Hand-over after the customer visit. They make belt-driven axes and sell them through dealers to small machine builders. They need a servo motor with an in-line 10:1 planetary gearbox and a timing pulley, delivered as one drive: 5,000 a year.

**Ratings**
- 400 W, with 12.2 N m at the output continuously at 300 rpm and 36.5 N m while accelerating. Short moves run at 600 rpm.
- At peak the belt pulls across the shaft with 1,911 N. Up to 380 N pushes along it, toward the motor.
- Output play: 10 arcmin at most.
- Output bearings: 15,000 h at rated torque.
- The axes are horizontal, so no holding brake.

**What it fits**
- The machine's plate is up to 20 mm thick, with a 50 H7 bore and four M5 threads on a 70 mm circle. The drive goes in from below with its pulley already on, and the belt runs above the plate.
- Belt: HTD 5M, 20 mm wide, 120 mm of travel per output turn.
- Dealers also fit other pulleys, so the shaft end is 16 h7 x 28 mm with a 5 mm key and an M5 end thread.
- Dealers stock motors and gearboxes separately and swap them with hex keys. The joint between them is the usual 60 mm servo face: 50 mm pilot, M5 screws on a 70 mm circle, 14 x 30 mm shaft.
- Their amplifier gives 220 V three-phase, 3 A continuous and 9 A peak, plus 5 V and RS-485 for position. Their cables take latched plugs of 4.14 mm pitch, four and six ways.

**Room and surroundings**
- 290 mm overall length, in a bay 70 mm wide that is open on the side where the leads leave. 3 kg at most.
- Machine halls with dust and splashing: IP54.

The maker has a general drive-builder's works: machining, gear cutting, presses, moulding, welding, winding and assembly. Foundries, forges, extruders, heat treaters, platers, board makers and bearing stockists are within reach.

# The design

**What the belt does to the shaft**

120 mm a turn at 5 mm pitch means 24 teeth on a 38.2 mm pitch diameter. Rated torque pulls 12.2 / 0.0191 = 639 N. With some 95 N left in the slack side, the shaft sees about 830 N, and 1,911 N at peak.

The plate may be 20 mm thick, so the belt can't run close to the flange. I put the underside of the pulley's lower flange, with its swaged lip, 23.4 mm above the mounting face. The belt's middle is then 35.7 mm up, and this overhang sizes the bearings.

I place one bearing just behind the flange and one behind the planets, 42.2 mm apart between centres. The belt hangs 49.7 mm beyond the front one. At 830 N the front bearing carries 830 x 91.9 / 42.2 = 1,807 N and the rear one 977 N. A single-row 6004 in front, at about 10 kN, would last 9,400 h, which is too short. A double-row 20 x 42 x 16 with 14.5 kN gives 28,700 h under that radial load. The rear 25 x 42 x 9 with 7 kN gives 20,400 h. At peak they carry 4,160 and 2,250 N, 43 and 50 % of their static ratings. The front bearing is fixed by two circlips and takes the thrust. The rear one floats.

Shaft and carrier are one piece of 42CrMo4. The weak section is the 16 mm end with its keyway, which leaves about 320 mm³ of section modulus: 1,911 N x 28 mm over that is about 165 MPa, reversing every turn. Torsion and the notches at keyway, shoulder and circlip groove come on top, so its fatigue strength is still to be worked out.

A key alone would press 36.5 N m / 8 mm = 4,560 N onto about 2 x 15 mm of aluminium. That is 152 MPa, reversing with every move, and it would work loose. So the pulley's hub is slit and clamped by two M4 screws, and the key only backs it up. The pulley is cut from toothed 6061 bar, with stamped flanges swaged on. At 41 mm they pass the plate's 50 mm bore.

**Ten to one inside the screw circle**

Two gear stages would ease the tooth counts. But at 0.96 efficiency each, a 1.27 N m motor would give 11.7 N m instead of 12.2, and a second set of gears and carrier adds over 20 mm. One stage does it with a sun of 12 teeth, planets of 48 and a ring of 108: 1 + 108/12 = 10. (12 + 108) / 3 is whole, so three planets space evenly.

The module is 0.4. The ring's tooth roots then lie at 21.9 mm radius, and the M4 threads on the 52 mm circle begin at 24. Module 0.5 would put the roots at 27.4, beyond the screws' centres. Those 2.1 mm also rule out a ring pressed into an aluminium housing, so the ring is itself the middle housing. It is 42CrMo4, turned and broached, with its tapped holes in steel. Four class 10.9 screws at about 5,400 N each hold roughly 85 N m by friction, against 39.8 N m of reaction at most, with the motor cold.

The price of small teeth is flank pressure. I estimate 1,350 MPa at rated torque and 2,130 at peak, which could suit short accelerations at most. Sun and planets are therefore 16MnCr5, hobbed and case-hardened, and mesh over 12 mm. But each sun tooth meets a planet 8,100 times a minute at 3,000 rpm, and the flanks' life at both torques isn't shown yet. The sun's flanks are eased by 0.008 mm at the motor's end to even out its wind-up.

The planets' teeth are thinned by 0.02 mm, and graded pins leave 0.002 to 0.007 mm of play in the needle bearings. On the 12 mm orbit that makes 0.022 to 0.027 mm, or 6.3 to 7.7 arcmin.

Pressing the sun straight onto the motor shaft would be shortest, but then a dealer couldn't fit another motor. Instead the sun sits in a slit hub with its own 20 x 37 x 9 bearing, and a collar with one M4 screw squeezes the hub onto the 14 mm shaft, whose keyway stays empty. A hex key reaches the screw through a plugged 8 mm hole. I estimate 14 N m of grip against the motor's 4.1 when cold.

The output housing and the adapter to the motor are 6061. In steel the two would add about 0.5 kg and break the mass limit. Their bearing seats need turning anyway, so at 5,000 a year they are turned from solid. The motor's last 21 mm cost about 0.34 kg, which would take the drive to 3.04 kg at worst. So the adapter is square only as far as the motor screws' threads reach and round above them, and the ring has three flats milled between its screws. That takes 77 g off.

**A motor behind a 60 mm face**

The stator stack is 56 mm across and 69 long, round a 29 mm magnet rotor. Rated torque asks 1.27 / (2π x 0.0145² x 0.069) = 14 kPa of shear in the air gap. A 48 mm stack would need 20 kPa, which I'd expect it to hold without a fan only on a thick plate in a cool room. Twelve slots with a coil on each tooth keep the end turns short. A winding that spans several slots would cross coil over coil there and lengthen the motor for no torque.

With ten poles the cogging repeats every 6 degrees, so two magnet rows offset by 3 degrees largely cancel it. With 37 turns a coil I estimate 33.6 V per 1,000 rpm, or 202 V at 6,000 rpm, below the 220 V supply.

Each drive takes 138 stator and 138 rotor laminations, 690,000 of each a year, which calls for progressive dies. The frame is an extrusion with notched corners, which leave room for the M5 motor screws and their key. Both shields and the rear cap are die-cast, and their fits, seats and holes are machined. Insulators and lead covers are moulded.

Copper loss at 2.7 A is 3 x 2.7² x 1.27 = 28 W cold, and more when hot. It leaves through the shrunk-in stack, the frame, the gearbox and the customer's plate.

A magnetic encoder reads a magnet on the shaft's rear end. At 14 bits, one step is 12 mm / 16,384 of belt travel, far finer than the gear play. Both leads leave on one side through rubber bushes under screwed covers. The earth core has its own screw on bare metal, and the encoder's cores have a loop of slack, so that the cap lifts off before the plug is pulled.

**Building and swapping**

The motor is closed first: stator into frame, rear shield, rotor, front shield, four long tie screws, then encoder and cap. In the gearbox, the carrier goes into the output housing and the ring goes over the planets. The adapter's 13 mm spigot enters the ring just before the sun meets the planets, so the sun arrives centred. The gearbox then drops onto the motor, and four M5 screws and the collar finish the joint. On the bench, a motor swap undoes only those five screws. In the 70 mm bay a wall blocks the hex key's hole, so the drive comes out first.

The pulley's clamp screws sit 8.4 and 16.7 mm above the mounting face, inside a thick plate's bore. Changing a pulley there means taking the drive out.

**Held against the brief**

- 400 W and 12.2 N m at 300 rpm: to be tested, on a thin plate and at 40 °C too. The motor's 1.27 N m x 314 rad/s is 399 W. On a thin plate or at 40 °C a 48 mm stack would give only about 10 N m, and the brief grants no derating. At equal turns the 69 mm stack has 1.36 times the winding's resistance, so for the same copper loss it gives (69 / 48) / √1.36 = 1.23 times the torque, or 12.3 N m. That is a thin margin, with the encoder close to the 100 °C at which the amplifier trips. The sum leaves out the loss in the added iron and the cooling by the longer frame, which must be added.
- 600 rpm for short moves: to be tested. Only 18 V lie between the motor's own voltage and the supply's, so I must first work out the torque left there.
- 36.5 N m peak: to be tested, cold and warm. At 9 A a 48 mm stack with 50 turns a coil would give 37.4 N m cold but only 34.7 warm. With 37 turns on 69 mm the motor gives 37 / 50 x 69 / 48 = 1.064 times the torque per ampere, so I estimate 39.8 N m cold and 36.9 warm. That also lifts the voltage at 6,000 rpm from 190 to 202 V and leaves less of the supply for fast moves.
- Pulley grip at peak: to be tested. I estimate 40 N m without the key, a thin margin, and the motor can give 39.8 N m when cold, so the test must go that far. Any slip calls for a stronger clamp.
- 1,911 N across the shaft: met by the bearings, at half the static rating at worst. The joint between carrier and rear plate must change, then be tested: three M3 screws at about 2,000 N each hold some 900 N by friction, against the rear bearing's 977 N at rated torque and 2,250 N at peak. The planet pins must take the rest, but have 0.005 to 0.02 mm of play in the plate. It needs larger screws or tight pins. 380 N along the shaft: to be tested together with the belt's pull.
- 15,000 h: missed with a belt tensioned for the peak. With one set to 830 N on the shaft, the rear bearing lasts 20,400 h. If the 380 N of thrust never let up, the front one would carry about 1,807 + 0.92 x 380 = 2,157 N and last 16,900 h. A belt kept tensioned for the peak loads the shaft with 1,911 N all the time and cuts the rear bearing's life to about 1,700 h, so the tension must be specified. But at 830 N the slack side goes loose above 830 N x 0.0191 m = 15.9 N m, and the belt may jump teeth at the peak. To the buyer: which tension do your axes need, and if it is the higher one, can the machine carry the pulley's free end in a bearing of its own? The pulley would need a seat for it, and how closely it must line up with the shaft's other two bearings is still to be worked out.
- 10 arcmin: to be tested. Teeth and needles make up to 7.7, which leaves 0.008 mm at the planets' orbit for errors in the teeth.
- Length 290 mm: met, 281. Bay 70 mm: met, 61.2 over the access plug's head.
- 3 kg: 2.66 to 2.96 estimated, which at worst leaves 40 g; to be weighed.
- Plate: met, 50 mm pilot and four 5.5 mm holes on 70 mm. Belt: met, 21 mm face. Shaft end: met, 16 h7 x 28 mm, 5 mm key, M5 thread. Servo face: met, 50 mm pilot, M5 on 70 mm, 14 x 30 mm shaft. Plugs: met, 4.14 mm pitch, four and six ways.
- RS-485: wired. To the buyer: which protocol does the amplifier read?
- 3 A: to be tested. I estimate 2.7 A with the motor warm.
- IP54: to be tested. It rests on lip seals, O-rings, a gasket, bushes and sealant. The plugs are unsealed and need a dry enclosure; the buyer must say if there is one.

The winding has no temperature sensor, so the amplifier must limit its heat from the current. The gears can be driven backwards, so this drive must not hold a vertical load.

In the model that follows, the pulley has no seat for a bearing at the free end. I won't release it until the shaft's and gears' fatigue is worked out, the carrier's joint is mended, the motor has shown both torques warm and the buyer has settled the belt's tension.

design.py (build123d, millimetres) builds the pieces and their assembly, and ends with product, the parts list, where each made piece names the folder of its shop programs. Its other words: bodies: what moves as one, the first standing still; joins: how the copies of a body hold; joints: a tree, each at 0 in the pose drawn; couples: gears, screws, belts and cables; cables: drawn only; order: each copy with the way it comes from, and how far; show: about six seconds of the product at work; planet: wheels on a carrier; part_of: the larger machine; yearly: how many are made in a year; spec: the ratings, loads, sizes and flows of such a product; drives: what moves each axis; tools: tool points with their payload; tolerances: datums, sizes and fits that matter, by piece. Part 1 of 3:

FILE: design.py
"""Servo drive: 400 W motor, 10:1 planetary gearbox of frame 60 and timing pulley, standing on its encoder cap."""

import math
from collections import namedtuple

from build123d import *


# ---------------------------------------------------------------- standard parts and fits
FIT = 0.02  # play of a spigot or slip fit, off the shaft
PRESS = 0.03  # interference of the rotor's core and rings on their ground seat
SUN_PRESS = 0.04  # of the sun's ground h6 shank in the hub's reamed H7 hole; it carries the motor's torque
CUP_PRESS = 0.012  # a needle bearing's drawn cup takes its size from a bore in the middle of N6
SHRINK_FIT = 0.1  # of the stator in its frame; the widest H7 bore grips it up to 130 C
SEAT = 0.01  # a ground k5 journal over its bearing's bore, or a sliding one under it
GLUE = 0.04  # bond line, on the diameter
EDGE, RAMP = 0.4, 0.3  # lead-in chamfer; a lower step than RAMP is all chamfer
DRAFT, CORE_DRAFT, STOCK, CAST_FILLET = 1.5, 3, 0.5, 0.6  # castings and mouldings: degrees outside and inside, machining stock, inside corners

Thread = namedtuple("Thread", "d pitch drill clear head key sink")
M2_5 = Thread(2.5, 0.45, 2.05, 2.7, 4.5, 2, 5)
M3 = Thread(3, 0.5, 2.5, 3.4, 5.5, 2.5, 6)
M4 = Thread(4, 0.7, 3.3, 4.5, 7, 3, 8)
M5 = Thread(5, 0.8, 4.2, 5.5, 8.5, 4, 10)
TAP_LEAD = 4  # pitches drilled past a blind thread

Ring = namedtuple("Ring", "bore outside width")
B3004, B6905, B6904 = Ring(20, 42, 16), Ring(25, 42, 9), Ring(20, 37, 9)  # output (two rows), carrier's rear, input
B6202, B6001 = Ring(15, 35, 11), Ring(12, 28, 8)  # motor front and rear
NEEDLES, SHIM = Ring(6, 10, 9), Ring(6, 12, 0.5)  # HK0609 and DIN 988
OUTPUT_SEAL, MOTOR_SEAL = Ring(20, 35, 7), Ring(15, 26, 7)  # DIN 3760 A
WAVE, WAVE_T = Ring(23, 27.6, 1.4), 0.3  # 3.4 high when free, 40 N as fitted
O_RING_BORE, O_RING_CORD, O_GROOVE_D, O_GROOVE_W = 44, 1, 44.4, 1.5  # squeezed 20 %

Circlip = namedtuple("Circlip", "groove slot t back lug hole gap")
SHAFT_CLIP = Circlip(19, 1.3, 1.2, 2.6, 4, 2, 3.6)  # DIN 471 20 x 1.2
BORE_CLIP = Circlip(44.5, 1.85, 1.75, 4.1, 5.9, 2.5, 7.1)  # DIN 472 42 x 1.75
INPUT_CLIP = Circlip(39, 1.6, 1.5, 3.6, 5.5, 2.5, 7)  # DIN 472 37 x 1.5
KEY_W, KEY_L, KEY_SHAFT_DEPTH, KEY_HUB_DEPTH = 5, 20, 3, 2.3  # DIN 6885 A 5 x 5 x 20

# ---------------------------------------------------------------- the 60 mm servo flange, at the output and at the motor
SQUARE, CORNER_D = 60, 80
BOLT_CIRCLE, BOLT_ANGLE = 70, 45
PILOT_D, PILOT_H = 50, 3
FLANGE_T = 7
HOLE_EDGE = 0.3  # chamfer of the mounting holes

# ---------------------------------------------------------------- gears
MODULE, PRESSURE_ANGLE = 0.4, 20
SUN_TEETH, PLANET_TEETH, PLANETS = 12, 48, 3
RING_TEETH = SUN_TEETH + 2 * PLANET_TEETH
RATIO = 1 + RING_TEETH / SUN_TEETH
SHIFT = 0.5  # the sun outward, planets and ring inward
BACKLASH = 0.02  # off the planets' teeth: with the needles' play, 7 arcmin at the output
# The sun's teeth thin toward the motor, which evens out its wind-up either way round: the flanks bear 1350 MPa at rated torque and 2130 at the short peak.
LEAD_RELIEF, LEAD_RELIEF_L = 0.008, 7  # off each flank at the motor's end, and its length
ORBIT_R = MODULE * (SUN_TEETH + PLANET_TEETH) / 2
SUN_TIP_D = MODULE * (SUN_TEETH + 2 + 2 * SHIFT)
PLANET_TIP_D = MODULE * (PLANET_TEETH + 2 - 2 * SHIFT)
RING_TIP_D = 42.2  # tips shortened to clear the planets' roots
PLANET_W, PLANET_PLAY = 12, 0.2
GEAR_ROOM = PLANET_W + 2 * SHIM.width + PLANET_PLAY

# ---------------------------------------------------------------- gearbox housings
BODY_D = 59
HOUSING_L, RING_L, ADAPTER_L = 26, 32, 30
SPIGOT_D, HOUSING_SPIGOT_L, ADAPTER_SPIGOT_L = 46, 5, 13  # H7/g6; the long spigot pilots the adapter before the sun meets the planets
SCREW_CIRCLE, CASE_SCREW_L, CASE_THREAD = 52, 30, 10
FRONT_SINK = 4.5
REAR_SINK, REAR_ANGLE = 8.5, 25  # the rear screws stand clear of the clamp's access hole
DOWEL_D, DOWEL_L, DOWEL_DEPTH, DOWEL_DRILL = 3, 10, 6, 2.8  # it keys the ring to the output housing, and lets it in one way up only
WEB_D = 32  # between seal and main bearing
MAIN_DEPTH = 6  # main bearing below the flange's face
RING_TEETH_FROM, RING_TEETH_W = 13.4, 13
RECESS_DEPTH, MOTOR_THREAD, MOTOR_SCREW_L = 4, 12, 16
ADAPTER_SQUARE_L = 18  # it covers the motor screws' threads; above it the adapter is round, which saves 27 g
RING_FLAT, RING_FLAT_ANGLES = 26, (80, 170, 260)  # from the axis, between the screws: they save 50 g, and the dowel takes the fourth place
INPUT_SEAT, INPUT_WEB_D, INPUT_WEB_L, PLATE_FLOAT = 14.5, 34.5, 1.5, 0.5  # the collar passes through the web, and the carrier's rear bearing floats
ACCESS_D, ACCESS_GRIP, ACCESS_HEAD_D, ACCESS_HEAD_H, ACCESS_L = 8, 0.3, 11, 1.2, 6

# ---------------------------------------------------------------- carrier and output shaft
SHAFT_D, SHAFT_OUT, SHAFT_L = 16, 32, 28
END_D = SHAFT_D - FIT / 2  # 16 h7
END_THREAD, END_SINK_D = 12, 6
KEY_FROM_END, SHOULDER_R = 6, 0.5
CARRIER_SHOULDER_D, CARRIER_SHOULDER_L = 25, 2.5
CAGE_D, DISC_T = 41, 7
POST_BORE, POCKET_D, POST_CIRCLE, POST_THREAD = 22, 21.5, 33.4, 7
PIN_OVER, PIN_GRADES = 0.015, (0.01, 0.025)  # pins are graded over the needles' nominal bore, in steps of 0.005: the grade drawn, and the first and last
PIN_D, PIN_L, PIN_DEPTH, PIN_PRESS, PIN_DRILL, PIN_RELIEF = NEEDLES.bore + PIN_OVER, 22, 5, 0.025, 5.8, 1
PIN_VENT, VENT_CIRCLE = 1.5, 28  # lets the air out as a pin is pressed
PLATE_PIN_DEPTH, PIN_LEAD, PIN_SLIP = 4, 0.6, 0.015
PLATE_T, PLATE_SHOULDER_D, PLATE_SHOULDER_L, PLATE_BORE, PLATE_SINK, PLATE_SCREW_L = 6, 27, 1, 15, 3.2, 8
PLATE_MOUTH_D, PLATE_MOUTH_L = 19.5, 7.2

# ---------------------------------------------------------------- sun, input hub and clamp
SHANK_D, SHANK_L, SUN_HEAD_D, SUN_HEAD_L, SUN_CONE_L = 8, 6, 10.4, 1, 1.5
SUN_TEETH_FROM, SUN_W, HOB_D = 12.2, 12.3, 18
HUB_SHOULDER_D, HUB_SHOULDER_L, HUB_WAIST_D, HUB_WAIST_TO, NOSE_D = 23, 2, 18, 10, 14
HUB_BORE_D = 14.02  # F7, and still a slip fit when its bearing is pressed on
SLEEVE_D, HUB_L, HUB_FLOOR, HUB_SLIT, HUB_SLIT_L = 16.5, 19.5, 8, 1, 11
COLLAR_D, COLLAR_W, COLLAR_SLIT = 31.5, 10, 1.5
CLAMP_OFFSET, CLAMP_SEAT, CLAMP_SINK_D, CLAMP_SCREW_L = 11.5, 4.5, 7.5, 12
COLLAR_PIN_D, COLLAR_PIN_L, COLLAR_PIN_HOLE = 2, 6, 2.1  # it keeps the slack collar on the hub, slit over slit
COLLAR_FLAT, BALANCE_D, BALANCE_X, BALANCE_FLOOR = 13.2, 4, -12, 4  # flat and hole balance the slit, the screw and the motor's empty keyway, to within 3 g mm

# ---------------------------------------------------------------- pulley, HTD 5M for a 20 mm belt
BELT_PITCH, BELT_TEETH, BELT_OD, BELT_FACE = 5, 24, 37.05, 21
GROOVE_DEPTH, GROOVE_R, GROOVE_MOUTH, TOOTH_R = 2.2, 1.5, 3.5, 0.5  # tips rounded as ISO 13050 H5M has them
PULLEY_L, PULLEY_HUB_D, PULLEY_EDGE = 44, 30, 0.6
RIM_D, RIM_T, RIM_BORE, RIM_PLAY = 41, 1.21, 31, 0.1
LIP_D, LIP_H = 31.7, 0.6  # swaged over each flange
KEYWAY_L, RELIEF_D, RELIEF_W = 22, 21.4, 2  # the keyway stops in a relief below the shaft's end
JAW_L, JAW_SLIT, JAW_SCREW_Z, JAW_OFFSET = 17.2, 1, (4.4, 12.7), 11.3  # the hub's clamp

# ---------------------------------------------------------------- motor housing
CAP_H, REAR_SHIELD_T, FRAME_L = 23, 11, 104
STATOR_D, FRAME_STEP_D, FRAME_REAR_D, FRAME_REAR_L, FRAME_RAW_D = 56, 55, 53, 12, 52
SHIELD_ROOM_D, SHIELD_SPIGOT_L = 50, 2.5
STATOR_PIN_D, STATOR_PIN_L = 2, 4  # through the frame into a notch of the stack
NOTCH, NOTCH_R, NOTCH_EDGE_R = 19.5, 5, 1  # the corners are free for the M5 screws and their key
TIE_SPOT, TIE_SCREW_L, TIE_THREAD, TIE_SINK, TIE_POCKET_W = (16.3, 26.4), 116, 18, 3.5, 6.5
FLUTES, FLUTE_R = (-11, -9, -7, 7, 9, 11), 0.6
FRONT_BOSS_D, FRONT_SEAT, FRONT_ROOF, FRONT_WEB_D, FRONT_RELIEF_D, FRONT_RELIEF_L = 41, 6, 3.5, 23, 31, 0.8
ARC_POCKET_R, ARC_POCKET_W, ARC_POCKET_ANGLE, ARC_POCKET_FLOOR = 18.5, 4, 60, -1
REAR_BOSS_D, REAR_FLOOR, REAR_SEAT, REAR_HOLE_D = 34, 3.5, 4, 14
CAP_SPIGOT, CAP_PLAY = Ring(47, 50, 2.5), 0.3
CAP_D, CAP_WALL, CAP_FLOOR, CAP_FLANGE_T, CAP_FLAT, CAP_FLAT_WALL, CAP_SCREW_L = 55, 3, 2.5, 5, 23, 5, 12
GASKET, GASKET_ROOM_D, GASKET_ROOM_H = Ring(51, 55.6, 1), 57, 0.8  # squeezed 20 %, it fills 82 % of its room
EARTH_R, EARTH_ANGLE, EARTH_BOSS_D, EARTH_BOSS_H, EARTH_TURN = 21, 180, 9, 7, 102
EARTH_SEAT_W, EARTH_SEAT_RUN = 6.5, 3  # milled, and left bare of paint
EARTH_WASHER, EARTH_WASHER_TEETH = Ring(3.2, 6, 0.4), 9  # DIN 6798 A M3, pressed flat
LOCK_WASHER, LOCK_WASHER_SPLIT = Ring(3.6, 5.6, 1), 0.22  # DIN 7980 M3, pressed flat
TERMINAL, TERMINAL_NECK, TERMINAL_BARREL_D, TERMINAL_BARREL_L = Ring(3.2, 5.7, 0.75), 4.2, 3.3, 4.8

# ---------------------------------------------------------------- stator and rotor
SLOTS, POLES = 12, 10
LAMINATIONS, LAMINATION_T, STACK_FROM = 138, 0.5, 18
STACK_L = LAMINATIONS * LAMINATION_T
STATOR_BORE, SLOT_FLOOR, TOOTH_W, SLOT_MOUTH, SHOE_R, SLOT_R = 30, 25, 3.4, 2, 16, 0.4
STACK_KEYS, STACK_KEY_W, STACK_KEY_DEPTH, STACK_KEY_L = 3, 2.1, 1.7, 3
INSULATOR_D, INSULATOR_T, CHEEK_T, CHEEK_W, CHEEK_H = 54.7, 1.5, 1.2, 5.6, 4
COIL_FROM, COIL_TO, SLOT_PAPER = 16.7, 24.7, 0.25
NEEDLE_LANE = 1.8  # stays free between two coils for the winding needle, 1.5 across
COIL_TURNS, COIL_WIRE = 37, 0.65  # 33.6 V at 1000 rpm and 1.27 ohm a phase; the copper fills 36 % of a slot, and the teeth carry 1.5 T
CORE_D, CORE_BORE, RIB_W, RIB_H = 24, 16, 0.75, 0.5
CORE_KEY_W, CORE_KEY_FLOOR, CORE_KEY_GAP = 4, 7.1, 0.1
BALANCE_RING = Ring(CORE_BORE, 29, 3)  # as high as the magnets' crowns, whose ends are bonded to it
MAGNET_T, MAGNET_EDGE, MAGNET_ANGLE, MAGNET_PLAY, ROW_OFFSET = 2.5, 0.85, 32, 0.1, 3
BAND_T, BAND_W = 0.15, 6
MOTOR_SHAFT_D, MOTOR_SHAFT_OUT, MOTOR_STEP, MOTOR_END_THREAD, MOTOR_KEY_FROM_END = 14, 30, 3.5, 10, 2
ROTOR_SHOULDER_D, ROTOR_LEAD_D, JOURNAL_OVER = 18.5, 14, 0.9
STUB_D, STUB_L = 7, 7

# ---------------------------------------------------------------- encoder
SENSOR_MAGNET_D, SENSOR_MAGNET_T = 6, 2.5
ENCODER_HUB_D, ENCODER_HUB_L, ENCODER_HUB_VENT = 10, 11.5, 4
BOARD_D, BOARD_FLAT, BOARD_T, BOARD_SCREW_L = 42, 12.5, 1.6, 8
BOARD_POST_R, BOARD_POST_D, BOARD_POST_H, BOARD_THREAD = 16, 6, 9.5, 7.5
SOCKET_WAYS, SOCKET_PITCH, SOCKET_Y, SOCKET_HOLE = 4, 2, 8, 0.75  # JST PH, side entry
SOCKET_W, SOCKET_L, SOCKET_H, SOCKET_BACK, SOCKET_WALL = 9.9, 7.6, 4.8, 1.35, 0.6

# ---------------------------------------------------------------- leads and plugs
JACKET_D, POWER_CORE_D, SIGNAL_CORE_D, LINK_D = 6, 1.8, 1.1, 0.8
LEAD_HOLE_D, POWER_LEAD_Z, SIGNAL_LEAD_Z = 7.5, 8.5, 9  # above the frame's end and the cap's foot
LOOP_R, LOOP_SPREAD, LOOP_Z = 12, 0.6, 4.5  # the encoder cores' slack in the cap
COVER_L, COVER_W, COVER_T, COVER_R, COVER_PITCH, COVER_SCREW_L = 27, 14, 3, 4, 20, 8
TURRET_D, TURRET_H, TURRET_BORE, BUSH_ROOM_D, BUSH_ROOM_L = 13.8, 6.5, 6.5, 10.2, 3.5
BUSH = Ring(JACKET_D, 9.8, 4)  # its bore is 5.4 when free; the cover squeezes it 12 %, so that it seals and grips the jacket
BUSH_NOSE_L = 5  # lines the hole in the wall
PLUG_PITCH, PLUG_WALL, PLUG_BODY_L, TOWER_W, TOWER_L, CONTACT_D = 4.14, 0.8, 14.5, 3.6, 9, 2.4  # Mini-Universal MATE-N-LOK
LATCH_W, LATCH_T, LATCH_GAP, LATCH_HOOK = 4, 1.3, 1.8, 3.5
CONTACT_FROM = 4
POWER_WAYS, SIGNAL_WAYS = (2, 2), (3, 2)
SHRINK_T, SHRINK_L, SHRINK_NOSE_L, SHRINK_NOSE_BORE = 0.5, 10, 9, 4.6
TIE_BUNDLE, TIE_W, TIE_T, TIE_HEAD = 8.8, 2.5, 1, (3.6, 5, 4.7)

# ---------------------------------------------------------------- heights in the product
Z_SHIELD = CAP_H
Z_FRAME = Z_SHIELD + REAR_SHIELD_T
Z_STACK = Z_FRAME + STACK_FROM
Z_MOTOR = Z_FRAME + FRAME_L + FLANGE_T
Z_RING = Z_MOTOR + ADAPTER_L
Z_FACE = Z_RING + RING_L + HOUSING_L
Z_CARRIER = Z_FACE - MAIN_DEPTH - B3004.width
Z_GEARS = Z_CARRIER - CARRIER_SHOULDER_L - DISC_T
Z_PLATE = Z_GEARS - GEAR_ROOM
Z_PLANET = Z_PLATE + SHIM.width + PLANET_PLAY / 2
Z_PLATE_BEARING = Z_PLATE - PLATE_T - PLATE_SHOULDER_L - B6905.width
Z_HUB = Z_MOTOR + INPUT_SEAT + B6904.width
Z_SUN = Z_HUB + HUB_FLOOR
Z_CLAMP = Z_HUB - HUB_L + COLLAR_W / 2
Z_PULLEY = Z_FACE + SHAFT_OUT - SHAFT_L
Z_KEY = Z_FACE + SHAFT_OUT - KEY_FROM_END - KEY_L / 2
Z_FRONT_BEARING = Z_MOTOR - FRONT_SEAT - B6202.width
Z_REAR_BEARING = Z_SHIELD + REAR_SEAT + WAVE.width
Z_STUB = Z_REAR_BEARING - JOURNAL_OVER
Z_BOARD = Z_SHIELD - BOARD_POST_H - BOARD_T

UP = (Align.CENTER, Align.CENTER, Align.MIN)
DOWN = (Align.CENTER, Align.CENTER, Align.MAX)


# ================================================================ shared features
def polar(r, angle, *z):
    return (r * math.cos(math.radians(angle)), r * math.sin(math.radians(angle)), *z)


def circle_of(d, count, start=0):
    return [polar(d / 2, start + 360 * k / count) for k in range(count)]


def pinwheel(x, y):
    return [(x, y), (-y, x), (-x, -y), (y, -x)]


def stepped(z, *steps, bore=False, edge=EDGE):
    """Corners (diameter, z) of a shaft or bore that rises from z by steps (diameter, up to); each outer edge is chamfered."""
    way, corners = -1 if bore else 1, []
    for k, (d, top) in enumerate(steps):
        below, above = (way * (d - steps[n][0]) / 2 if 0 <= n < len(steps) else math.inf for n in (k - 1, k + 1))
        low, high = (0 if not d else step if step < RAMP else min(edge, step / 2, (top - z) / 3) for step in (below, above))
        corners += [(d - 2 * way * low, z), (d, z + low)] if low > 0 else [(d, z)]
        corners += [(d, top - high), (d - 2 * way * high, top)] if high > 0 else [(d, top)]
        z = top
    return [corner for k, corner in enumerate(corners) if k == 0 or math.dist(corner, corners[k - 1]) > 1e-6]


def half_section(outside, bore=None):
    """The sketch that is revolved into a turned piece."""
    inside = bore or [(0, outside[0][1]), (0, outside[-1][1])]
    with BuildSketch(Plane.XZ) as section:
        Polygon(*[(d / 2, z) for d, z in outside + inside[::-1]], align=None)
    return section.sketch


def groove_section(d0, d1, z, width):
    return half_section([(d1, z), (d1, z + width)], [(d0, z), (d0, z + width)])


def drill_depth(thread, depth):
    return depth + TAP_LEAD * thread.pitch


def tapped_hole(thread, depth):
    """A blind thread below each of the current locations."""
    Cylinder(thread.d / 2, depth, align=DOWN, mode=Mode.SUBTRACT)
    Cylinder(thread.drill / 2, drill_depth(thread, depth), align=DOWN, mode=Mode.SUBTRACT)


def under(spots, z):
    """Locations for holes that enter from below."""
    return [Location((x, y, z), (180, 0, 0)) for x, y in spots]


def square_flange(z):
    """Four flats on the round blank, with their edges at z chamfered."""
    Box(SQUARE, SQUARE, 2 * CORNER_D, mode=Mode.INTERSECT)
    with Locations((0, 0, z)), PolarLocations(SQUARE / 2, 4):
        Box(EDGE * math.sqrt(2), SQUARE, EDGE * math.sqrt(2), rotation=(0, 45, 0), mode=Mode.SUBTRACT)


def clamp_holes(length):
    """Along the z of each current location: the thread below a slit at z = 0, clearance and the head's seat above it."""
    Cylinder(M4.d / 2, length, align=DOWN, mode=Mode.SUBTRACT)
    Cylinder(M4.clear / 2, length, align=UP, mode=Mode.SUBTRACT)
    with Locations((0, 0, CLAMP_SEAT)):
        Cylinder(CLAMP_SINK_D / 2, length, align=UP, mode=Mode.SUBTRACT)


def flank(teeth, shift, thinning, r0, r1, count=5):
    """Points (radius, degrees from the tooth's middle) of an involute flank."""
    alpha = math.radians(PRESSURE_ANGLE)
    base = MODULE * teeth / 2 * math.cos(alpha)
    half = (math.pi / 2 + 2 * shift * math.tan(alpha) - thinning / MODULE) / teeth + math.tan(alpha) - alpha
    radii = [max(r0, base) + (r1 - max(r0, base)) * (k / (count - 1)) ** 1.5 for k in range(count)]
    rolls = [math.acos(min(1, base / r)) for r in radii]
    return [(r, math.degrees(half - math.tan(a) + a)) for r, a in zip(radii, rolls)]


def gear_outline(teeth, side, root, turn=0):
    """A sketch of teeth with that flank, one of them centred at the angle turn."""
    pitch, (foot, foot_angle), (tip, tip_angle) = 360 / teeth, side[0], side[-1]
    with BuildSketch() as gear:
        with BuildLine():
            for middle in (turn + k * pitch for k in range(teeth)):
                for way in (-1, 1):
                    Spline(*[polar(r, middle + way * a) for r, a in side])
                    if foot > root:
                        Line(polar(root, middle + way * foot_angle), polar(foot, middle + way * foot_angle))
                ThreePointArc(polar(tip, middle - tip_angle), polar(tip, middle), polar(tip, middle + tip_angle))
                ThreePointArc(polar(root, middle + foot_angle), polar(root, middle + pitch / 2), polar(root, middle + pitch - foot_angle))
        make_face()
    return gear.sketch


def spur_outline(teeth, shift, thinning):
    """What the hob leaves; the blank's diameter gives the tips."""
    root, over_tip = (MODULE * (teeth / 2 + height + shift) for height in (-1.25, 1.05))
    return gear_outline(teeth, flank(teeth, shift, thinning, root, over_tip), root)


def motor_outline():
    """The square with its four corners notched."""
    with BuildSketch() as outline:
        Rectangle(SQUARE, SQUARE)
        with Locations(*pinwheel(NOTCH + SQUARE / 4, NOTCH + SQUARE / 4)):
            RectangleRounded(SQUARE / 2, SQUARE / 2, NOTCH_R, mode=Mode.SUBTRACT)
        fillet([v for v in outline.vertices() if max(abs(v.X), abs(v.Y)) > SQUARE / 2 - EDGE], NOTCH_EDGE_R)
    return outline.sketch


BOLT_SPOTS = circle_of(BOLT_CIRCLE, 4, BOLT_ANGLE)
FRONT_SPOTS = circle_of(SCREW_CIRCLE, 4, BOLT_ANGLE)
REAR_SPOTS = circle_of(SCREW_CIRCLE, 4, REAR_ANGLE)
DOWEL_SPOT = (SCREW_CIRCLE / 2, 0)
PLANET_SPOTS = circle_of(2 * ORBIT_R, PLANETS)
VENT_SPOTS = circle_of(VENT_CIRCLE, PLANETS)
POST_SPOTS = circle_of(POST_CIRCLE, PLANETS, 180 / PLANETS)
TIE_SPOTS, CAP_SPOTS = pinwheel(*TIE_SPOT), pinwheel(*TIE_SPOT[::-1])
BOARD_SPOTS = circle_of(2 * BOARD_POST_R, 3, 90)
COVER_SPOTS = [(-COVER_PITCH / 2, 0), (COVER_PITCH / 2, 0)]
SOCKET_SPOTS = [((k - (SOCKET_WAYS - 1) / 2) * SOCKET_PITCH, SOCKET_Y) for k in range(SOCKET_WAYS)]
EARTH_SPOT = polar(EARTH_R, EARTH_ANGLE)
EARTH_SEAT = (EARTH_SPOT[0], EARTH_SPOT[1] - EARTH_SEAT_RUN / 2)

# ================================================================ gearbox
HOUSING_END = -HOUSING_L - HOUSING_SPIGOT_L
HOUSING_OUTSIDE = stepped(HOUSING_END, (SPIGOT_D - FIT, -HOUSING_L), (BODY_D, -FLANGE_T), (CORNER_D, 0), (PILOT_D - FIT, PILOT_H))
HOUSING_BORE = stepped(HOUSING_END, (B3004.outside, -MAIN_DEPTH), (WEB_D, PILOT_H - OUTPUT_SEAL.width - EDGE), (OUTPUT_SEAL.outside, PILOT_H), bore=True)
HOUSING_CLIP_Z = -MAIN_DEPTH - B3004.width - BORE_CLIP.slot
HOUSING_O_RING_Z = HOUSING_END + (HOUSING_SPIGOT_L - O_GROOVE_W) / 2
DOWEL_ROOM = DOWEL_L - DOWEL_DEPTH + EDGE


def dowel_hole(d, depth):
    """Reamed below each of the current locations, with room under the reamer."""
    Cylinder(d / 2, depth, align=DOWN, mode=Mode.SUBTRACT)
    Cylinder(DOWEL_DRILL / 2, depth + PIN_RELIEF, align=DOWN, mode=Mode.SUBTRACT)


def make_output_housing():
    """z = 0 is the mounting face."""
    with BuildPart() as housing:
        revolve(half_section(HOUSING_OUTSIDE, HOUSING_BORE), Axis.Z)
        square_flange(0)
        revolve(groove_section(B3004.outside, BORE_CLIP.groove, HOUSING_CLIP_Z, BORE_CLIP.slot), Axis.Z, mode=Mode.SUBTRACT)
        revolve(groove_section(O_GROOVE_D, SPIGOT_D, HOUSING_O_RING_Z, O_GROOVE_W), Axis.Z, mode=Mode.SUBTRACT)
        with Locations(*BOLT_SPOTS):
            CounterSinkHole(M5.clear / 2, M5.clear / 2 + HOLE_EDGE, counter_sink_angle=90)
        with Locations(*FRONT_SPOTS):
            CounterBoreHole(M4.clear / 2, M4.sink / 2, FRONT_SINK)
        with Locations(*under([DOWEL_SPOT], -HOUSING_L)):
            dowel_hole(DOWEL_D + FIT, DOWEL_ROOM)
    return housing.part


RING_OUTSIDE = stepped(0, (BODY_D, RING_L))
RING_BORE = stepped(0, (SPIGOT_D, RING_TEETH_FROM), (RING_TIP_D, RING_TEETH_FROM + RING_TEETH_W), (SPIGOT_D, RING_L), bore=True)
RING_GAP = flank(RING_TEETH, -SHIFT, 0, RING_TIP_D / 2 - 0.05, MODULE * (RING_TEETH / 2 + 1.25 - SHIFT), 3)


def make_ring_gear():
    """The middle housing; a tooth points at the first planet."""
    with BuildPart() as ring:
        revolve(half_section(RING_OUTSIDE, RING_BORE), Axis.Z)
        extrude(gear_outline(RING_TEETH, RING_GAP, RING_GAP[0][0], 180 / RING_TEETH), amount=RING_L, mode=Mode.SUBTRACT)
        with Locations(*[Location(polar(RING_FLAT, angle, 0), (0, 0, angle)) for angle in RING_FLAT_ANGLES]):
            Box(BODY_D, BODY_D, 4 * RING_L, align=(Align.MIN, Align.CENTER, Align.CENTER), mode=Mode.SUBTRACT)
        with Locations(*[(x, y, RING_L) for x, y in FRONT_SPOTS], *under(REAR_SPOTS, 0)):
            tapped_hole(M4, CASE_THREAD)
        with Locations((*DOWEL_SPOT, RING_L)):
            dowel_hole(DOWEL_D, DOWEL_DEPTH)
            Cone(DOWEL_D / 2, DOWEL_D / 2 + HOLE_EDGE, HOLE_EDGE, align=DOWN, mode=Mode.SUBTRACT)
    return ring.part


ADAPTER_END = ADAPTER_L + ADAPTER_SPIGOT_L
ADAPTER_OUTSIDE = stepped(0, (CORNER_D, ADAPTER_SQUARE_L), (BODY_D, ADAPTER_L), (SPIGOT_D - FIT, ADAPTER_END))
ADAPTER_BORE = stepped(0, (PILOT_D, RECESS_DEPTH), (B6904.outside, INPUT_SEAT - INPUT_WEB_L), (INPUT_WEB_D, INPUT_SEAT),
                       (B6904.outside, Z_PLATE_BEARING - PLATE_FLOAT - Z_MOTOR), (B6905.outside, ADAPTER_END), bore=True, edge=0.3)
ADAPTER_CLIP_Z = INPUT_SEAT + B6904.width
ADAPTER_O_RING_Z = ADAPTER_L + ADAPTER_SPIGOT_L / 2
ACCESS_Z = Z_CLAMP - Z_MOTOR


def make_adapter():
    """z = 0 bears on the motor: recess 50 G7, four M5 on a 70 circle."""
    with BuildPart() as adapter:
        revolve(half_section(ADAPTER_OUTSIDE, ADAPTER_BORE), Axis.Z)
        square_flange(ADAPTER_SQUARE_L)
        revolve(groove_section(B6904.outside, INPUT_CLIP.groove, ADAPTER_CLIP_Z, INPUT_CLIP.slot), Axis.Z, mode=Mode.SUBTRACT)
        revolve(groove_section(O_GROOVE_D, SPIGOT_D, ADAPTER_O_RING_Z, O_GROOVE_W), Axis.Z, mode=Mode.SUBTRACT)
        with Locations(*under(BOLT_SPOTS, 0)):
            tapped_hole(M5, MOTOR_THREAD)
        with Locations(*under(REAR_SPOTS, 0)):
            CounterBoreHole(M4.clear / 2, M4.sink / 2, REAR_SINK)
        with BuildSketch(Plane.YZ), Locations((-CLAMP_OFFSET, ACCESS_Z)):  # the key reaches the clamp screw here
            Circle(ACCESS_D / 2)
        extrude(amount=SQUARE / 2, mode=Mode.SUBTRACT)
    return adapter.part


CARRIER_TOP, CARRIER_FLOOR, CARRIER_END = Z_FACE + SHAFT_OUT - Z_CARRIER, Z_GEARS - Z_CARRIER, Z_PLATE - Z_CARRIER
CARRIER_STEP = CARRIER_TOP - SHAFT_L
CARRIER_OUTSIDE = stepped(CARRIER_END, (CAGE_D, -CARRIER_SHOULDER_L), (CARRIER_SHOULDER_D, 0), (B3004.bore + SEAT, CARRIER_STEP), (END_D, CARRIER_TOP))
CARRIER_BORE = stepped(CARRIER_END, (POST_BORE, CARRIER_FLOOR), (0, CARRIER_TOP), bore=True)


def shaft_end(d, top, thread_depth, key_z):
    """A keyway toward +x, and a countersunk M5 in the end."""
    with Locations(Location((d / 2 - KEY_SHAFT_DEPTH, 0, key_z), (0, 90, 0))):
        Box(KEY_L - KEY_W, KEY_W, d, align=UP, mode=Mode.SUBTRACT)
        with GridLocations(KEY_L - KEY_W, 0, 2, 1):
            Cylinder(KEY_W / 2, d, align=UP, mode=Mode.SUBTRACT)
    with Locations((0, 0, top)):
        tapped_hole(M5, thread_depth)
        Cone(M5.d / 2, END_SINK_D / 2, (END_SINK_D - M5.d) / 2 / math.tan(math.radians(30)), align=DOWN, mode=Mode.SUBTRACT)


def make_carrier():
    """One piece with the output shaft; z = 0 is the main bearing's shoulder. Three posts stand between the planets."""
    with BuildPart() as carrier:
        revolve(half_section(CARRIER_OUTSIDE, CARRIER_BORE), Axis.Z)
        fillet(min(carrier.edges().filter_by(GeomType.CIRCLE).filter_by_position(Axis.Z, CARRIER_STEP - FIT, CARRIER_STEP + FIT), key=lambda edge: edge.radius), SHOULDER_R)
        revolve(groove_section(SHAFT_CLIP.groove, CAGE_D, B3004.width, SHAFT_CLIP.slot), Axis.Z, mode=Mode.SUBTRACT)
        shaft_end(SHAFT_D, CARRIER_TOP, END_THREAD, Z_KEY - Z_CARRIER)
        with Locations(*under(PLANET_SPOTS, CARRIER_FLOOR)):
            Cylinder(POCKET_D / 2, GEAR_ROOM, align=UP, mode=Mode.SUBTRACT)
            Cylinder((PIN_D - PIN_PRESS) / 2, PIN_DEPTH, align=DOWN, mode=Mode.SUBTRACT)
            Cylinder(PIN_DRILL / 2, PIN_DEPTH + PIN_RELIEF, align=DOWN, mode=Mode.SUBTRACT)
        with Locations(*under(VENT_SPOTS, CARRIER_FLOOR)):
            Cylinder(PIN_VENT / 2, DISC_T, align=DOWN, mode=Mode.SUBTRACT)
        with Locations(*under(POST_SPOTS, CARRIER_END)):
            tapped_hole(M3, POST_THREAD)
    return carrier.part


PLATE_END = Z_PLATE_BEARING - Z_PLATE
PLATE_OUTSIDE = stepped(PLATE_END, (B6905.bore + SEAT, PLATE_END + B6905.width), (PLATE_SHOULDER_D, -PLATE_T), (CAGE_D, 0))
PLATE_INSIDE = stepped(PLATE_END, (PLATE_MOUTH_D, PLATE_END + PLATE_MOUTH_L), (PLATE_BORE, 0), bore=True)


def make_carrier_plate():
    """z = 0 bears on the posts; the planet pins locate it in holes that are a slip fit on every grade, so that it comes off them."""
    with BuildPart() as plate:
        revolve(half_section(PLATE_OUTSIDE, PLATE_INSIDE), Axis.Z)
        with Locations(*PLANET_SPOTS):
            Cylinder((PIN_D + PIN_SLIP) / 2, PLATE_PIN_DEPTH, align=DOWN, mode=Mode.SUBTRACT)
            Cylinder(PIN_DRILL / 2, PLATE_PIN_DEPTH + PIN_RELIEF, align=DOWN, mode=Mode.SUBTRACT)
        with Locations(*under(POST_SPOTS, -PLATE_T)):
            CounterBoreHole(M3.clear / 2, M3.sink / 2, PLATE_SINK)
    return plate.part


PLANET_OUTSIDE = stepped(0, (PLANET_TIP_D, PLANET_W))
PLANET_SEAT_D = NEEDLES.outside - CUP_PRESS
PLANET_BORE = stepped(0, (PLANET_SEAT_D, PLANET_W), bore=True)


def make_planet():
    with BuildPart() as planet:
        revolve(half_section(PLANET_OUTSIDE, PLANET_BORE), Axis.Z)
        extrude(spur_outline(PLANET_TEETH, -SHIFT, BACKLASH), amount=PLANET_W, mode=Mode.INTERSECT)
    return planet.part


SUN_TOP, SUN_ROOT_R = SUN_TEETH_FROM + SUN_W, MODULE * (SUN_TEETH / 2 - 1.25 + SHIFT)
SUN_OUTSIDE = [*stepped(-SUN_HEAD_L, (SUN_HEAD_D, 0), edge=EDGE / 2), (SHANK_D + SUN_PRESS, 0), (SHANK_D + SUN_PRESS, SHANK_L),
               (SUN_TIP_D, SHANK_L + SUN_CONE_L), (SUN_TIP_D, SUN_TOP - EDGE), (SUN_TIP_D - 2 * EDGE, SUN_TOP)]


def sun_gap(z, relief):
    """The section at z of the gap that lies on +x."""
    side = [(r, 180 / SUN_TEETH - angle) for r, angle in flank(SUN_TEETH, SHIFT, 2 * relief, SUN_ROOT_R, SUN_TIP_D / 2 + FIT)]
    (foot, foot_angle), (tip, tip_angle) = side[0], side[-1]
    with BuildSketch(Plane.XY.offset(z)) as gap:
        with BuildLine():
            for way in (-1, 1):
                Spline(*[polar(r, way * angle) for r, angle in side])
                Line(polar(SUN_ROOT_R, way * foot_angle), polar(foot, way * foot_angle))
            Line(polar(SUN_ROOT_R, -foot_angle), polar(SUN_ROOT_R, foot_angle))
            ThreePointArc(polar(tip, -tip_angle), (tip, 0), polar(tip, tip_angle))
        make_face()
    return gap.sketch


def make_sun():
    """Cut on its own shank, with no neck: the hob runs out in the full diameter. The free end centres itself among the planets; z = 0 stops on the hub's floor."""
    first = sun_gap(SUN_TEETH_FROM, LEAD_RELIEF)
    with BuildPart() as gap:
        loft([first, sun_gap(SUN_TEETH_FROM + LEAD_RELIEF_L, 0), sun_gap(SUN_TOP, 0)], ruled=True)
        revolve(first, Axis((SUN_ROOT_R + HOB_D / 2, 0, SUN_TEETH_FROM), (0, -1, 0)), 30)
    with BuildPart() as sun:
        revolve(half_section(SUN_OUTSIDE), Axis.Z)
        with PolarLocations(0, SUN_TEETH, 180 / SUN_TEETH):
            add(gap.part, mode=Mode.SUBTRACT)
    return sun.part


HUB_TOP, HUB_PIN_Z = HUB_FLOOR + SHANK_L, Z_CLAMP - Z_HUB
HUB_OUTSIDE = stepped(-HUB_L, (SLEEVE_D - FIT, COLLAR_W - HUB_L), (B6904.bore + SEAT, 0), (HUB_SHOULDER_D, HUB_SHOULDER_L), (HUB_WAIST_D, HUB_WAIST_TO), (NOSE_D, HUB_TOP), edge=0.3)
HUB_BORE = stepped(-HUB_L, (HUB_BORE_D, HUB_FLOOR), (SHANK_D, HUB_TOP), bore=True, edge=0.3)


def make_input_hub():
    """z = 0 is the input bearing's shoulder; the sleeve is slit in line with the collar, and takes its pin on +y."""
    with BuildPart() as hub:
        revolve(half_section(HUB_OUTSIDE, HUB_BORE), Axis.Z)
        with Locations(Location((0, 0, HUB_PIN_Z), (-90, 0, 0))):
            Cylinder(COLLAR_PIN_HOLE / 2, SLEEVE_D, align=UP, mode=Mode.SUBTRACT)
        with Locations((0, 0, -HUB_L)):
            Box(HUB_SLIT, HUB_SHOULDER_D, HUB_SLIT_L, align=UP, mode=Mode.SUBTRACT)
    return hub.part


COLLAR_OUTSIDE = stepped(-COLLAR_W / 2, (COLLAR_D, COLLAR_W / 2))
COLLAR_BORE = stepped(-COLLAR_W / 2, (SLEEVE_D, COLLAR_W / 2), bore=True, edge=0.3)


def make_clamp_collar():
    """Slit on -y; the pin is pressed in flush with the flat on +y."""
    with BuildPart() as collar:
        revolve(half_section(COLLAR_OUTSIDE, COLLAR_BORE), Axis.Z)
        Box(COLLAR_SLIT, COLLAR_D, COLLAR_W, align=(Align.CENTER, Align.MAX, Align.CENTER), mode=Mode.SUBTRACT)
        with Locations(Location((0, -CLAMP_OFFSET, 0), (0, 90, 0))):
            clamp_holes(COLLAR_D)
        with Locations((0, COLLAR_FLAT, 0)):
            Box(COLLAR_D, COLLAR_D, COLLAR_W, align=(Align.CENTER, Align.MIN, Align.CENTER), mode=Mode.SUBTRACT)
        for d, x, y in ((COLLAR_PIN_D, 0, 0), (BALANCE_D, BALANCE_X, BALANCE_FLOOR)):
            with Locations(Location((x, y, 0), (-90, 0, 0))):
                Cylinder(d / 2, COLLAR_D, align=UP, mode=Mode.SUBTRACT)
    return collar.part


# ================================================================ pulley
BELT_TO = PULLEY_L - LIP_H - RIM_T
BELT_FROM = BELT_TO - BELT_FACE
RIM_SEAT_D = RIM_BORE - RIM_PLAY
PULLEY_BORE = stepped(0, (SHAFT_D, PULLEY_L), bore=True, edge=PULLEY_EDGE)
PULLEY_OUTSIDE = stepped(0, (PULLEY_HUB_D, BELT_FROM - RIM_T - LIP_H), (LIP_D, BELT_FROM - RIM_T), (RIM_SEAT_D, BELT_FROM), (RIM_D, BELT_TO),
                         (RIM_SEAT_D, BELT_TO + RIM_T), (LIP_D, PULLEY_L), edge=0.15)
JAW_SCREWS = [Location((-JAW_OFFSET, 0, z), (turn, 0, 0)) for z, turn in zip(JAW_SCREW_Z, (90, -90))]  # from opposite sides, so that each jaw has one head's seat


def toothed_section():
    """Round-bottomed HTD grooves that open toward their mouths, and rounded tips."""
    middle = BELT_OD / 2 - GROOVE_DEPTH + GROOVE_R
    with BuildSketch() as groove:
        with BuildLine():
            ThreePointArc((middle, GROOVE_R), (middle - GROOVE_R, 0), (middle, -GROOVE_R))
            Polyline((middle, -GROOVE_R), (BELT_OD / 2, -GROOVE_MOUTH / 2), (RIM_D / 2, 0), (BELT_OD / 2, GROOVE_MOUTH / 2), (middle, GROOVE_R))
        make_face()
    with BuildSketch() as section:
        Circle(BELT_OD / 2)
        with PolarLocations(0, BELT_TEETH):
            add(groove.sketch, mode=Mode.SUBTRACT)
        fillet([v for v in section.vertices() if math.hypot(v.X, v.Y) > BELT_OD / 2 - FIT], TOOTH_R)
    return section.sketch


def make_pulley(outside=PULLEY_OUTSIDE, bore=PULLEY_BORE):
    """z = 0 stops on the shaft's shoulder. Half the hub is cut free and slit, and two screws clamp it; the key opposite only backs the clamp up."""
    with BuildPart() as pulley:
        revolve(half_section(outside, bore), Axis.Z)
        extrude(toothed_section(), amount=2 * PULLEY_L, mode=Mode.INTERSECT)
        Box(SHAFT_D / 2 + KEY_HUB_DEPTH, KEY_W, KEYWAY_L, align=(Align.MIN, Align.CENTER, Align.MIN), mode=Mode.SUBTRACT)
        revolve(groove_section(SHAFT_D, RELIEF_D, KEYWAY_L, RELIEF_W), Axis.Z, mode=Mode.SUBTRACT)
        with Locations(*JAW_SCREWS):
            clamp_holes(PULLEY_HUB_D)
        Box(PULLEY_HUB_D, JAW_SLIT, JAW_L, align=(Align.MAX, Align.CENTER, Align.MIN), mode=Mode.SUBTRACT)
        with Locations((0, 0, JAW_L)):
            Box(PULLEY_HUB_D, RIM_D, JAW_SLIT, align=(Align.MAX, Align.CENTER, Align.MIN), mode=Mode.SUBTRACT)
    return pulley.part


def make_pulley_flange():
    return plain_ring(Ring(RIM_BORE, RIM_D, RIM_T))


# ================================================================ motor
FRAME_BORE = stepped(0, (FRAME_REAR_D, FRAME_REAR_L), (FRAME_STEP_D, STACK_FROM), (STATOR_D, FRAME_L), bore=True)  # the stack stops on the upper step
STATOR_PIN_Z = STACK_FROM + STACK_L / 2


def frame_section(bore_d):
    """The extruded profile: fluted on three sides, plain where the lead cover sits."""
    with BuildSketch() as section:
        add(motor_outline())
        Circle(bore_d / 2, mode=Mode.SUBTRACT)
        with Locations(*TIE_SPOTS):
            Circle(M3.clear / 2, mode=Mode.SUBTRACT)
        with Locations(*[spot for across in FLUTES for spot in pinwheel(SQUARE / 2, across)[:3]]):
            Circle(FLUTE_R, mode=Mode.SUBTRACT)
    return section.sketch


def lead_holes(z):
    """The lead's hole and the cover's two threads, through the -y wall."""
    with Locations(Location((0, 0, z), (90, 0, 0))):
        Cylinder(LEAD_HOLE_D / 2, SQUARE, align=UP, mode=Mode.SUBTRACT)
        with Locations(*COVER_SPOTS):
            Cylinder(M3.d / 2, SQUARE, align=UP, mode=Mode.SUBTRACT)


def make_motor_frame():
    with BuildPart() as frame:
        extrude(frame_section(FRAME_RAW_D), amount=FRAME_L)
        revolve(half_section([(0, 0), (0, FRAME_L)], FRAME_BORE), Axis.Z, mode=Mode.SUBTRACT)
        lead_holes(POWER_LEAD_Z)
        with Locations(Location((0, 0, STATOR_PIN_Z), (0, 90, 0))):
            Cylinder(STATOR_PIN_D / 2, SQUARE, align=UP, mode=Mode.SUBTRACT)
    return frame.part


def round_corners(part, z, keep=lambda edge: True):
    """Fillets the edges where a casting's walls stand on its floor at z."""
    floor = [face for face in part.faces().filter_by(Plane.XY) if abs(face.center().Z - z) < FIT]
    fillet([edge for face in floor for edge in face.edges() if keep(edge)], CAST_FILLET)


def drafted_round(d, z, height, draft, mode=Mode.ADD):
    """A boss or cored hole of diameter d at z, which narrows over its height (negative: downward)."""
    end = d - 2 * abs(height) * math.tan(math.radians(draft))
    revolve(half_section(sorted([(d, z), (end, z + height)], key=lambda corner: corner[1])), Axis.Z, mode=mode)


FRONT_END, FRONT_PARTING = -FRONT_SEAT - B6202.width, -FLANGE_T - STOCK
FRONT_SHIELD_OUTSIDE = stepped(FRONT_END, (SHIELD_ROOM_D - 2, -FLANGE_T - SHIELD_SPIGOT_L), (STATOR_D - FIT, -FLANGE_T), (CORNER_D + 2, 0), (PILOT_D - FIT, PILOT_H))
FRONT_SHIELD_BORE = stepped(FRONT_END, (B6202.outside, -FRONT_SEAT), (FRONT_RELIEF_D, FRONT_RELIEF_L - FRONT_SEAT),
                            (FRONT_WEB_D, PILOT_H - MOTOR_SEAL.width), (MOTOR_SEAL.outside, PILOT_H), bore=True, edge=0.3)


def front_shield_casting():
    with BuildPart() as casting:
        with BuildSketch(Plane.XY.offset(FRONT_PARTING)):
            Rectangle(SQUARE, SQUARE)
            Circle(CORNER_D / 2, mode=Mode.INTERSECT)
        extrude(amount=FLANGE_T + 2 * STOCK, taper=DRAFT)
        drafted_round(PILOT_D + 2.5 * STOCK, STOCK, PILOT_H, DRAFT)
        drafted_round(STATOR_D + 2.5 * STOCK, FRONT_PARTING, -SHIELD_SPIGOT_L, DRAFT)
        drafted_round(SHIELD_ROOM_D, FRONT_PARTING - SHIELD_SPIGOT_L, -FRONT_PARTING + SHIELD_SPIGOT_L - FRONT_ROOF, CORE_DRAFT, Mode.SUBTRACT)
        drafted_round(FRONT_BOSS_D + 1, -FRONT_ROOF, FRONT_END - STOCK + FRONT_ROOF, CORE_DRAFT)
        drafted_round(B6202.outside - STOCK, FRONT_END - STOCK, B6202.width, CORE_DRAFT, Mode.SUBTRACT)
        drafted_round(MOTOR_SEAL.outside - STOCK, PILOT_H + STOCK, -MOTOR_SEAL.width, CORE_DRAFT, Mode.SUBTRACT)
        with BuildSketch(Plane.XY.offset(PILOT_H + STOCK)):  # four arcs core out the pilot
            for middle in range(BOLT_ANGLE, 360, 90):
                SlotArc(Edge.make_circle(ARC_POCKET_R, start_angle=middle - ARC_POCKET_ANGLE / 2, end_angle=middle + ARC_POCKET_ANGLE / 2), ARC_POCKET_W)
        extrude(amount=ARC_POCKET_FLOOR - PILOT_H - STOCK, taper=CORE_DRAFT, mode=Mode.SUBTRACT)
        for floor in (ARC_POCKET_FLOOR, -FRONT_ROOF, -FRONT_SEAT - STOCK):
            round_corners(casting, floor)
        for face in (FRONT_PARTING, STOCK):
            round_corners(casting, face, lambda edge: edge.is_closed)
    return casting.part


def make_front_shield():
    """z = 0 is the motor's mounting face: pilot 50 x 3, four 5.5 holes on a 70 circle."""
    casting = front_shield_casting()
    with BuildPart() as shield:
        add(casting)
        revolve(half_section(FRONT_SHIELD_OUTSIDE, FRONT_SHIELD_BORE), Axis.Z, mode=Mode.INTERSECT)
        with Locations(*BOLT_SPOTS):
            Hole(M5.clear / 2)
        with Locations(*TIE_SPOTS):
            Hole(M3.clear / 2)
        with BuildSketch(Plane.XY.offset(-TIE_SINK)), PolarLocations(0, 4):  # the tie screws' pockets open to the sides
            with Locations((TIE_SPOT[0], TIE_SPOT[1] + TIE_POCKET_W / 2)):
                SlotCenterToCenter(TIE_POCKET_W, TIE_POCKET_W, rotation=90)
        extrude(amount=TIE_SINK, mode=Mode.SUBTRACT)
    return shield.part


REAR_TOP, REAR_PARTING = REAR_SHIELD_T + SHIELD_SPIGOT_L, REAR_SHIELD_T + STOCK
REAR_SHIELD_OUTSIDE = stepped(-BOARD_POST_H - 1, (CORNER_D, REAR_SHIELD_T), (FRAME_REAR_D - FIT, REAR_TOP))
REAR_SHIELD_BORE = stepped(-BOARD_POST_H - 1, (REAR_HOLE_D, REAR_SEAT), (B6001.outside, REAR_TOP), bore=True)


def rear_shield_casting():
    with BuildPart() as casting:
        extrude(Pos(0, 0, REAR_PARTING) * motor_outline(), amount=-REAR_PARTING, taper=DRAFT)
        drafted_round(FRAME_REAR_D + 2.5 * STOCK, REAR_PARTING, SHIELD_SPIGOT_L, DRAFT)
        drafted_round(SHIELD_ROOM_D, REAR_TOP + STOCK, REAR_FLOOR - REAR_TOP - STOCK, CORE_DRAFT, Mode.SUBTRACT)
        drafted_round(REAR_BOSS_D + STOCK, REAR_FLOOR, REAR_TOP + STOCK - REAR_FLOOR, CORE_DRAFT)
        with BuildSketch(Plane.XY.offset(REAR_FLOOR)), Locations(EARTH_SPOT):
            Circle(EARTH_BOSS_D / 2)
        extrude(amount=EARTH_BOSS_H + STOCK - REAR_FLOOR, taper=CORE_DRAFT)
        drafted_round(B6001.outside - STOCK, REAR_TOP + STOCK, REAR_SEAT - REAR_TOP, CORE_DRAFT, Mode.SUBTRACT)
        drafted_round(CAP_SPIGOT.outside, 0, -CAP_SPIGOT.width, CORE_DRAFT)
        drafted_round(CAP_SPIGOT.bore, -CAP_SPIGOT.width, CAP_SPIGOT.width, CORE_DRAFT, Mode.SUBTRACT)
        with BuildSketch(), Locations(*BOARD_SPOTS):
            Circle(BOARD_POST_D / 2 + STOCK)
        extrude(amount=-BOARD_POST_H, taper=CORE_DRAFT)
        for floor in (REAR_FLOOR, REAR_SEAT + STOCK):
            round_corners(casting, floor)
        round_corners(casting, 0, lambda edge: (edge @ 0).length < CAP_SPIGOT.outside / 2 - STOCK)
    return casting.part


def make_rear_shield():
    """z = 0 bears on the cap; three posts below carry the encoder board."""
    casting = rear_shield_casting()
    with BuildPart() as shield:
        add(casting)
        revolve(half_section(REAR_SHIELD_OUTSIDE, REAR_SHIELD_BORE), Axis.Z, mode=Mode.INTERSECT)
        with BuildSketch(Plane.XY.offset(EARTH_BOSS_H)), Locations(EARTH_SEAT):
            SlotCenterToCenter(EARTH_SEAT_RUN, EARTH_SEAT_W, rotation=90)
        extrude(amount=2 * STOCK, mode=Mode.SUBTRACT)
        with Locations(*TIE_SPOTS, *CAP_SPOTS, EARTH_SPOT):
            Hole(M3.d / 2)
        with Locations(*under(BOARD_SPOTS, -BOARD_POST_H)):
            tapped_hole(M2_5, BOARD_THREAD)
    return shield.part


CAP_CUP_H = CAP_H - CAP_FLANGE_T


def d_shape(d, flat):
    with BuildSketch() as shape:
        Circle(d / 2)
        with Locations((0, -flat)):
            Rectangle(d, d, align=(Align.CENTER, Align.MAX), mode=Mode.SUBTRACT)
    return shape.sketch

def rear_cap_casting():
    recess = CAP_SPIGOT.width + CAP_PLAY
    with BuildPart() as casting:
        extrude(Pos(0, 0, CAP_H) * motor_outline(), amount=-CAP_FLANGE_T, taper=DRAFT)
        extrude(Pos(0, 0, CAP_CUP_H) * d_shape(CAP_D, CAP_FLAT + 2 * STOCK), amount=-CAP_CUP_H, taper=DRAFT)
        fillet(casting.faces().sort_by(Axis.Z)[0].edges(), 1)
        round_corners(casting, CAP_CUP_H, lambda edge: (edge @ 0 - Vector(0, 0, CAP_CUP_H)).length < CAP_D / 2 + FIT)
        extrude(Pos(0, 0, CAP_H) * d_shape(CAP_D - 2 * CAP_WALL, CAP_FLAT - CAP_FLAT_WALL + STOCK), amount=CAP_FLOOR - CAP_H, taper=DRAFT, mode=Mode.SUBTRACT)
        fillet(casting.faces().filter_by(Plane.XY).sort_by(Axis.Z)[1].edges(), 1)
        drafted_round(CAP_SPIGOT.outside + CAP_PLAY, CAP_H, -recess, CORE_DRAFT, Mode.SUBTRACT)
        drafted_round(GASKET_ROOM_D, CAP_H, -GASKET_ROOM_H, CORE_DRAFT, Mode.SUBTRACT)
    return casting.part


def make_rear_cap():
    """The drive stands on z = 0; the flat is milled for the lead cover."""
    casting = rear_cap_casting()
    with BuildPart() as cap:
        add(casting)
        with Locations((0, -CAP_FLAT, 0)):
            Box(SQUARE, SQUARE, CAP_CUP_H, align=(Align.CENTER, Align.MAX, Align.MIN), mode=Mode.SUBTRACT)
        lead_holes(SIGNAL_LEAD_Z)
        with Locations(*CAP_SPOTS):
            Hole(M3.clear / 2)
    return cap.part


def make_cap_gasket():
    return plain_ring(GASKET)


def stator_slot():
    """The slot that lies along +x, between two parallel-sided teeth; its floor stands square to each."""
    def on_flank(along, way):
        return tuple(Vector(along, -way * TOOTH_W / 2).rotate(Axis.Z, way * 180 / SLOTS))[:2]

    sides = [[on_flank(SLOT_FLOOR, way), on_flank(COIL_FROM - SLOT_R, way), (SHOE_R, way * SLOT_MOUTH / 2), (STATOR_BORE / 2 - 1, way * SLOT_MOUTH / 2)] for way in (1, -1)]
    with BuildSketch() as slot:
        Polygon((SLOT_FLOOR / math.cos(math.pi / SLOTS), 0), *sides[0], *sides[1][::-1], align=None)
        fillet(slot.vertices().sort_by(Axis.X)[-3:-1], SLOT_R)
    return slot.sketch


def stator_section(outside_d):
    slot = stator_slot()
    with BuildSketch() as section:
        Circle(outside_d / 2)
        Circle(STATOR_BORE / 2, mode=Mode.SUBTRACT)
        with PolarLocations(0, SLOTS, 180 / SLOTS):
            add(slot, mode=Mode.SUBTRACT)
    return section.sketch


def make_lamination():
    with BuildPart() as lamination:
        extrude(stator_section(STATOR_D + SHRINK_FIT), amount=LAMINATION_T)
        with PolarLocations(STATOR_D / 2, STACK_KEYS):  # these notches clock the stack and its insulators, and one takes the frame's pin
            Box(2 * STACK_KEY_DEPTH, STACK_KEY_W, LAMINATION_T, align=UP, mode=Mode.SUBTRACT)
    return lamination.part


def make_coil_insulator():
    """z = 0 lies on the stack; two cheeks on each tooth keep its coil."""
    key_t = INSULATOR_D / 2 - STATOR_D / 2 + STACK_KEY_DEPTH - 0.15
    with BuildPart() as insulator:
        extrude(stator_section(INSULATOR_D), amount=INSULATOR_T)
        with BuildSketch(Plane.XY.offset(INSULATOR_T)):
            with PolarLocations(COIL_FROM - CHEEK_T / 2 - SLOT_R, SLOTS):
                Rectangle(CHEEK_T, TOOTH_W - SLOT_R)
            with PolarLocations(SLOT_FLOOR + CHEEK_T / 2 + SLOT_R, SLOTS):
                Rectangle(CHEEK_T, CHEEK_W)
        extrude(amount=CHEEK_H, taper=DRAFT)
        with BuildSketch(), PolarLocations(INSULATOR_D / 2 - key_t / 2 - 0.05, STACK_KEYS):
            Rectangle(key_t, STACK_KEY_W - 0.1)
        extrude(amount=-STACK_KEY_L, taper=0.5)
    return insulator.part


def coil_thickness(x):
    """What is left at x between the slot paper and the needle's lane."""
    return (x * math.sin(math.pi / SLOTS) - NEEDLE_LANE / 2) / math.cos(math.pi / SLOTS) - TOOTH_W / 2 - SLOT_PAPER


def make_coil():
    window = (TOOTH_W + 2 * SLOT_PAPER, STACK_L + 2 * INSULATOR_T)
    with BuildPart() as coil:
        for x in (COIL_FROM, COIL_TO):
            thick = coil_thickness(x)
            with BuildSketch(Plane.YZ.offset(x)):
                RectangleRounded(window[0] + 2 * thick, window[1] + 2 * thick, thick + 1)
        loft(ruled=True)
        Box(STATOR_D, *window, mode=Mode.SUBTRACT)
    return coil.part


MOTOR_SHAFT_END = Z_STUB - STUB_L - Z_MOTOR
MOTOR_KEY_Z = MOTOR_SHAFT_OUT - MOTOR_KEY_FROM_END - KEY_L / 2
CORE_FROM, CORE_TO = Z_STACK - BALANCE_RING.width - Z_MOTOR, Z_STACK + STACK_L + BALANCE_RING.width - Z_MOTOR
CORE_KEYWAY_FROM, CORE_KEYWAY_TO = CORE_FROM - CORE_KEY_W, CORE_TO - BALANCE_RING.width + CORE_KEY_W / 2
MOTOR_SHAFT_OUTSIDE = stepped(MOTOR_SHAFT_END, (STUB_D - GLUE, Z_STUB - Z_MOTOR), (B6001.bore + SEAT, Z_REAR_BEARING + B6001.width - Z_MOTOR),
                              (ROTOR_LEAD_D, CORE_FROM), (CORE_BORE + PRESS, CORE_TO), (ROTOR_SHOULDER_D, Z_FRONT_BEARING - Z_MOTOR),
                              (B6202.bore + SEAT, MOTOR_STEP), (MOTOR_SHAFT_D - FIT / 2, MOTOR_SHAFT_OUT))
